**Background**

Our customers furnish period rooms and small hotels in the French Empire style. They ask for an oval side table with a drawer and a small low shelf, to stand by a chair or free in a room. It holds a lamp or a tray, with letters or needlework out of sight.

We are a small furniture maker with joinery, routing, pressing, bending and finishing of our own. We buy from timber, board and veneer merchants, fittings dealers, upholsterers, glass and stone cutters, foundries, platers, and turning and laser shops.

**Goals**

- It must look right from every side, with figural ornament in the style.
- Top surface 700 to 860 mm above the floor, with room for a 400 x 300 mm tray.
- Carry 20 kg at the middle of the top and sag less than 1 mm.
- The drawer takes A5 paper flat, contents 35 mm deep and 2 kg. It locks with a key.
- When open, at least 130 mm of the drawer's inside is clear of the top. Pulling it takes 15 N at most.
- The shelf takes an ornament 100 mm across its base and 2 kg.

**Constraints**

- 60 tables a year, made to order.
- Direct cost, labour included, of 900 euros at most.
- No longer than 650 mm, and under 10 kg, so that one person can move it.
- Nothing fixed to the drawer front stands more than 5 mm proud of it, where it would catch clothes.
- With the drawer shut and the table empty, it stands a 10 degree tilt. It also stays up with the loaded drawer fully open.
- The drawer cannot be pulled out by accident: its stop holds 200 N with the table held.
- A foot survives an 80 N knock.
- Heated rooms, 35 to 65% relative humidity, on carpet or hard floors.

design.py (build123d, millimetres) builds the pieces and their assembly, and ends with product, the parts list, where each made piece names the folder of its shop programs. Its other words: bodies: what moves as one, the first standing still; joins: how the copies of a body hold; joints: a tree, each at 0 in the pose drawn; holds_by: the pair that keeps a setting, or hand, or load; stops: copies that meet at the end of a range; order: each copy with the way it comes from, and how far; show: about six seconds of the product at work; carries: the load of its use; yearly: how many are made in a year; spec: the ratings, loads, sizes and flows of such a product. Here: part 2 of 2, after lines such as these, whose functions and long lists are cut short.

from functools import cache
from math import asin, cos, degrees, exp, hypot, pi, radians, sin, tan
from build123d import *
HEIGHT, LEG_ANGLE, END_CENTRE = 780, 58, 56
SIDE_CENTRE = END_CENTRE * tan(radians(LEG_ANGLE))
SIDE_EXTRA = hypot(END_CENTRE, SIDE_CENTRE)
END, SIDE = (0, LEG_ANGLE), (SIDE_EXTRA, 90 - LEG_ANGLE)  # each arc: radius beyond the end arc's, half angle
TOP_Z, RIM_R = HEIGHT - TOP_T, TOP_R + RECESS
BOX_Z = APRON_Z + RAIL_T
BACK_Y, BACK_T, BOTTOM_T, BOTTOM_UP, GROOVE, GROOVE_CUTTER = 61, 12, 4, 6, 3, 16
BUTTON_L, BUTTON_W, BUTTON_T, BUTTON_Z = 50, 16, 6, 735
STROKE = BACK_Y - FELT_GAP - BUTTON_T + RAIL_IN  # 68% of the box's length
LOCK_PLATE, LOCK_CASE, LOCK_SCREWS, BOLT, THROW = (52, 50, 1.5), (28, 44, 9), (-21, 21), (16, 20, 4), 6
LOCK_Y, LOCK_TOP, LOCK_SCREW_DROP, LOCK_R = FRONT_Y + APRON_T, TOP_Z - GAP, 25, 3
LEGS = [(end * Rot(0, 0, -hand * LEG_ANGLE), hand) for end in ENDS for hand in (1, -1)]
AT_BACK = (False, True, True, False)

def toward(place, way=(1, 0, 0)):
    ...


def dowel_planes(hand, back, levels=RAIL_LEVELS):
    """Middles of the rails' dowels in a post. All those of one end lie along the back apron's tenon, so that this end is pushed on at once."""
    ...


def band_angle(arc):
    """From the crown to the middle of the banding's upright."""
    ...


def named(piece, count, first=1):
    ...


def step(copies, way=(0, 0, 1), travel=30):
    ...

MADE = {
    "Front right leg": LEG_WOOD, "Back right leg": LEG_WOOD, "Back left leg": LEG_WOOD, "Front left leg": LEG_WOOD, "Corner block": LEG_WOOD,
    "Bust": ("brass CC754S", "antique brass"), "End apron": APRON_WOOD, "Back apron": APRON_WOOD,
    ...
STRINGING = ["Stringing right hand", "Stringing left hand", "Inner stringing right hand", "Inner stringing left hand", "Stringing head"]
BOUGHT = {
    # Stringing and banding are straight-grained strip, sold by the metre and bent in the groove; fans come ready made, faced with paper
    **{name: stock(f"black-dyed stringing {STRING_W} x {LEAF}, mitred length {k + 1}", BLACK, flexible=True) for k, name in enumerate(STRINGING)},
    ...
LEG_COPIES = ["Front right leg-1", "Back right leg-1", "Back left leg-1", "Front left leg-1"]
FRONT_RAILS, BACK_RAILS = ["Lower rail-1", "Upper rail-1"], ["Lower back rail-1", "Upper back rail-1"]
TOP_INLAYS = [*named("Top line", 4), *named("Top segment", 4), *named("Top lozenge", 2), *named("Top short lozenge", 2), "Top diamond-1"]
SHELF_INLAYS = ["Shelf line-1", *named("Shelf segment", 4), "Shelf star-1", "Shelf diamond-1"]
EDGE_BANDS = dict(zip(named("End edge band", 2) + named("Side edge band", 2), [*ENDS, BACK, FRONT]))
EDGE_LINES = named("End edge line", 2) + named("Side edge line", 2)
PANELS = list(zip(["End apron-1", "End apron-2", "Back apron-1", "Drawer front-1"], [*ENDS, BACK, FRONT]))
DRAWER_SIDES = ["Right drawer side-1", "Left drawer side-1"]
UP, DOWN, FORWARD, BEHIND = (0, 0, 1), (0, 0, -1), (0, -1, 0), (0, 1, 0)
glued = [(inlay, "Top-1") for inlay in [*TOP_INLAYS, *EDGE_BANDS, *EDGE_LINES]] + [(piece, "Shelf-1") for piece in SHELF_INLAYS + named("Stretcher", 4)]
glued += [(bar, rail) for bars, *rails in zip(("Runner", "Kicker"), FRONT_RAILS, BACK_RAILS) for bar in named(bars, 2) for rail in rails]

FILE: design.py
glued += [(strip, bed) for k, (strip, bar) in enumerate(zip(named("Run strip", 4), named("Runner", 2) + named("Kicker", 2)))
          for bed in (bar, FRONT_RAILS[k // 2], BACK_RAILS[k // 2])]
glued += [(side, piece) for side in DRAWER_SIDES for piece in ("Drawer front-1", "Drawer back-1", "Drawer bottom-1")]

glued += [("Drawer bottom-1", "Drawer front-1"), ("Drawer bottom-1", "Drawer back-1")] + [("Back apron-1", piece) for piece in LEG_COPIES[1:3] + BACK_RAILS]
driven = [(pin, "Drawer front-1") for pin in named("Escutcheon pin", 2)] + [(pin, LEG_COPIES[k // 2]) for k, pin in enumerate(named("Bust pin", 8))]
panel_steps = []
for k, ((panel, place), kind, arc) in enumerate(zip(PANELS, ("End", "End", "Side", "Side"), (END, END, SIDE, SIDE))):
    lengths = [(kind, 2 * (k % 2) + n, 0) for n in (1, 2)] + [("Upright", 2 * k + n, side * band_angle(arc)) for n, side in ((1, 1), (2, -1))]
    glued += [(f"{name} lozenges-{n}", panel) for name, n, _ in lengths]
    panel_steps.append([{"put": [panel]}, *[step([f"{name} banding-{n}", f"{name} lozenges-{n}"], toward(place * Rot(0, 0, angle)), 100) for name, n, angle in lengths]])
leg_groups, leg_steps, block_steps, bust_steps, first = [], [], [], [], 1
for k, (leg, (place, hand), back) in enumerate(zip(LEG_COPIES, LEGS, AT_BACK)):
    n, rails, planes = k + 1, BACK_RAILS if back else FRONT_RAILS, dowel_planes(hand, back)
    dowels, first = named("Dowel", len(planes), first), first + len(planes)
    strings = [f"{name}-{k // 2 + 1}" for name in STRINGING[k % 2:4:2]]
    glued += [(piece, leg) for piece in (*strings, f"Stringing head-{n}", f"Fan-{n}", f"Stretcher-{n}", f"End apron-{k // 2 + 1}", *rails, f"Corner block-{n}")]
    glued += [(f"Corner block-{n}", rails[0])] + [(dowel, piece) for i, dowel in enumerate(dowels) for piece in (leg, rails[2 * i // len(dowels)])]
    leg_groups.append({"group": f"leg {n}", "steps": [
        {"put": [leg]}, step(strings, toward(place), 150), step(f"Stringing head-{n}", toward(place)), step([f"Fan-{n}", f"Fan rays-{n}"], toward(place)),
        step(f"Stretcher-{n}", -toward(place)), step(dowels, -toward(place, planes[0].z_dir), 130)]})
    leg_steps.append(step(f"@leg {n}", toward(place, (0, -hand, 0)), 100))
    block_steps.append(step(f"Corner block-{n}", -toward(place), 130))
    bust_steps += [step(f"Bust-{n}", toward(place), 60), step(f"Bust pin-{2 * n - 1}", toward(place, (0, 1, 0))), step(f"Bust pin-{2 * n}", toward(place, (0, -1, 0)))]
RIGHT_WAY, LEFT_WAY = [toward(place, (0, hand, 0)) for place, hand in LEGS[1:3]]  # along the back apron's tenons

product = {
    "name": "Inlaid oval side table",
    "yearly": 60,
    "pieces": {**{name: {"folder": name.lower().replace(" ", "_"), "material": material, "finish": finish} for name, (material, finish) in MADE.items()}, **BOUGHT},
    "bodies": {"frame": LEG_COPIES,
               "drawer": [*[copy for put in panel_steps[3] for copy in put["put"]], *DRAWER_SIDES, "Drawer back-1", "Drawer bottom-1", "Felt washer-1", "Button screw-1",
                          "Lock case-1", *named("Lock screw", 2), "Escutcheon-1", *named("Escutcheon pin", 2), "Key-1"],
               "button": ["Turn button-1"], "bolt": ["Lock bolt-1"]},
    "joins": [[a, b, "glue"] for a, b in glued] + [[a, b, "press"] for a, b in driven] + [["Key-1", "Drawer bottom-1", "rests"]],
    "joints": [
        # With the button turned flat, the drawer runs on past this range and comes right out
        {"name": "drawer", "type": "slide", "on": "frame", "moves": "drawer", "at": [0, 0, BOX_Z], "axis": FORWARD, "range": [0, STROKE]},
        {"name": "button", "type": "hinge", "on": "drawer", "moves": "button", "at": [0, BACK_Y, BUTTON_Z], "axis": BEHIND,
         "holds_by": ["Felt washer-1", "Turn button-1"]},
        {"name": "bolt", "type": "slide", "on": "drawer", "moves": "bolt", "at": [0, LOCK_Y, LOCK_TOP], "axis": UP, "range": [0, THROW],
         "holds_by": ["Lock case-1", "Lock bolt-1"]}],
    "stops": [{"joint": "drawer", "at": 0, "between": ["Drawer front-1", "Upper rail-1"]},
              {"joint": "drawer", "at": STROKE, "between": ["Turn button-1", "Upper rail-1"]}],
    "order": [
        *leg_groups,
        {"group": "back apron", "steps": panel_steps[2]},
        {"group": "shelf", "steps": [{"put": ["Shelf-1"]}, *[step(inlay) for inlay in SHELF_INLAYS]]},
        {"group": "top", "steps": [{"put": ["Top-1"]}, *[step(inlay) for inlay in TOP_INLAYS], *[step(band, toward(place), 130) for band, place in EDGE_BANDS.items()],
                                   *[step(line) for line in EDGE_LINES]]},
        {"group": "drawer", "steps": [
            *panel_steps[3], step(["Lock case-1", "Lock bolt-1"], BEHIND, 60), step(named("Lock screw", 2), BEHIND, 60),
            step("Escutcheon-1", FORWARD), step(named("Escutcheon pin", 2), FORWARD), step(DRAWER_SIDES, DOWN, 80),
            step("Drawer bottom-1", BEHIND, 420), step("Drawer back-1", UP, 60)]},
        # Each end apron is clamped between its two legs; then one clamping draws both ends onto the back apron and the rails
        {"group": "right end", "steps": panel_steps[0] + leg_steps[:2]},
        {"group": "left end", "steps": panel_steps[1] + leg_steps[2:]},
        {"put": ["@right end"]}, step(FRONT_RAILS + BACK_RAILS, -RIGHT_WAY, 150), step("@back apron", -RIGHT_WAY, 150), step("@left end", LEFT_WAY, 150),
        # Runners and kickers go in through the drawer's opening, and the shelf onto the arms as the legs hold them
        *[{"put": [bar], "path": [[0, 0, lift], [shift, 0, 0], [0, -450, 0]]}
          for bar, lift, shift in (("Runner-1", 15, -70), ("Runner-2", 15, 70), ("Kicker-1", -15, 70), ("Kicker-2", -15, -70))],
        *block_steps,
        {"put": ["@shelf"], "path": [[0, 0, 10], [0, -300, 0]]}, step(named("Shelf screw", 8), DOWN),
        # Frame, shelf, top and drawer front are levelled, stained and varnished before the strips and any brass go on
        *[{"put": [strip], "path": [[0, 0, lift], [shift, 0, 0], [0, -450, 0]]}
          for strip, lift, shift in zip(named("Run strip", 4), (15, 15, -15, -15), (-70, 70, 70, -70))],
        *bust_steps,
        step("@drawer", FORWARD, 450), *[{"put": [copy], "path": [[0, -30, 0], [0, 0, 70]]} for copy in ("Felt washer-1", "Turn button-1", "Button screw-1")],
        step("Key-1", UP, 70),
        step("@top"), step(named("Top screw", 6), DOWN, 100)],
    "show": [{"move": {"drawer": STROKE}, "seconds": 2.5}, {"move": {"bolt": THROW}, "seconds": 0.5}, {"move": {"bolt": 0}, "seconds": 0.5},
             {"move": {"drawer": 0}, "seconds": 2.5}],
    "carries": [{"on": ["Top-1"], "newtons": 200}, {"on": ["Drawer bottom-1"], "newtons": 20}, {"on": ["Shelf-1"], "newtons": 20}],
    "spec": {"size": [2 * (END_CENTRE + RIM_R), 2 * (RIM_R + SIDE_EXTRA - SIDE_CENTRE), HEIGHT],
             "work": [{"drive": "drawer", "by": "hand", "out": "drawer", "travel": STROKE}],
             "loads": [{"joint": "drawer", "newtons": 200}]},  # a hard pull against the stop, with the table held
}
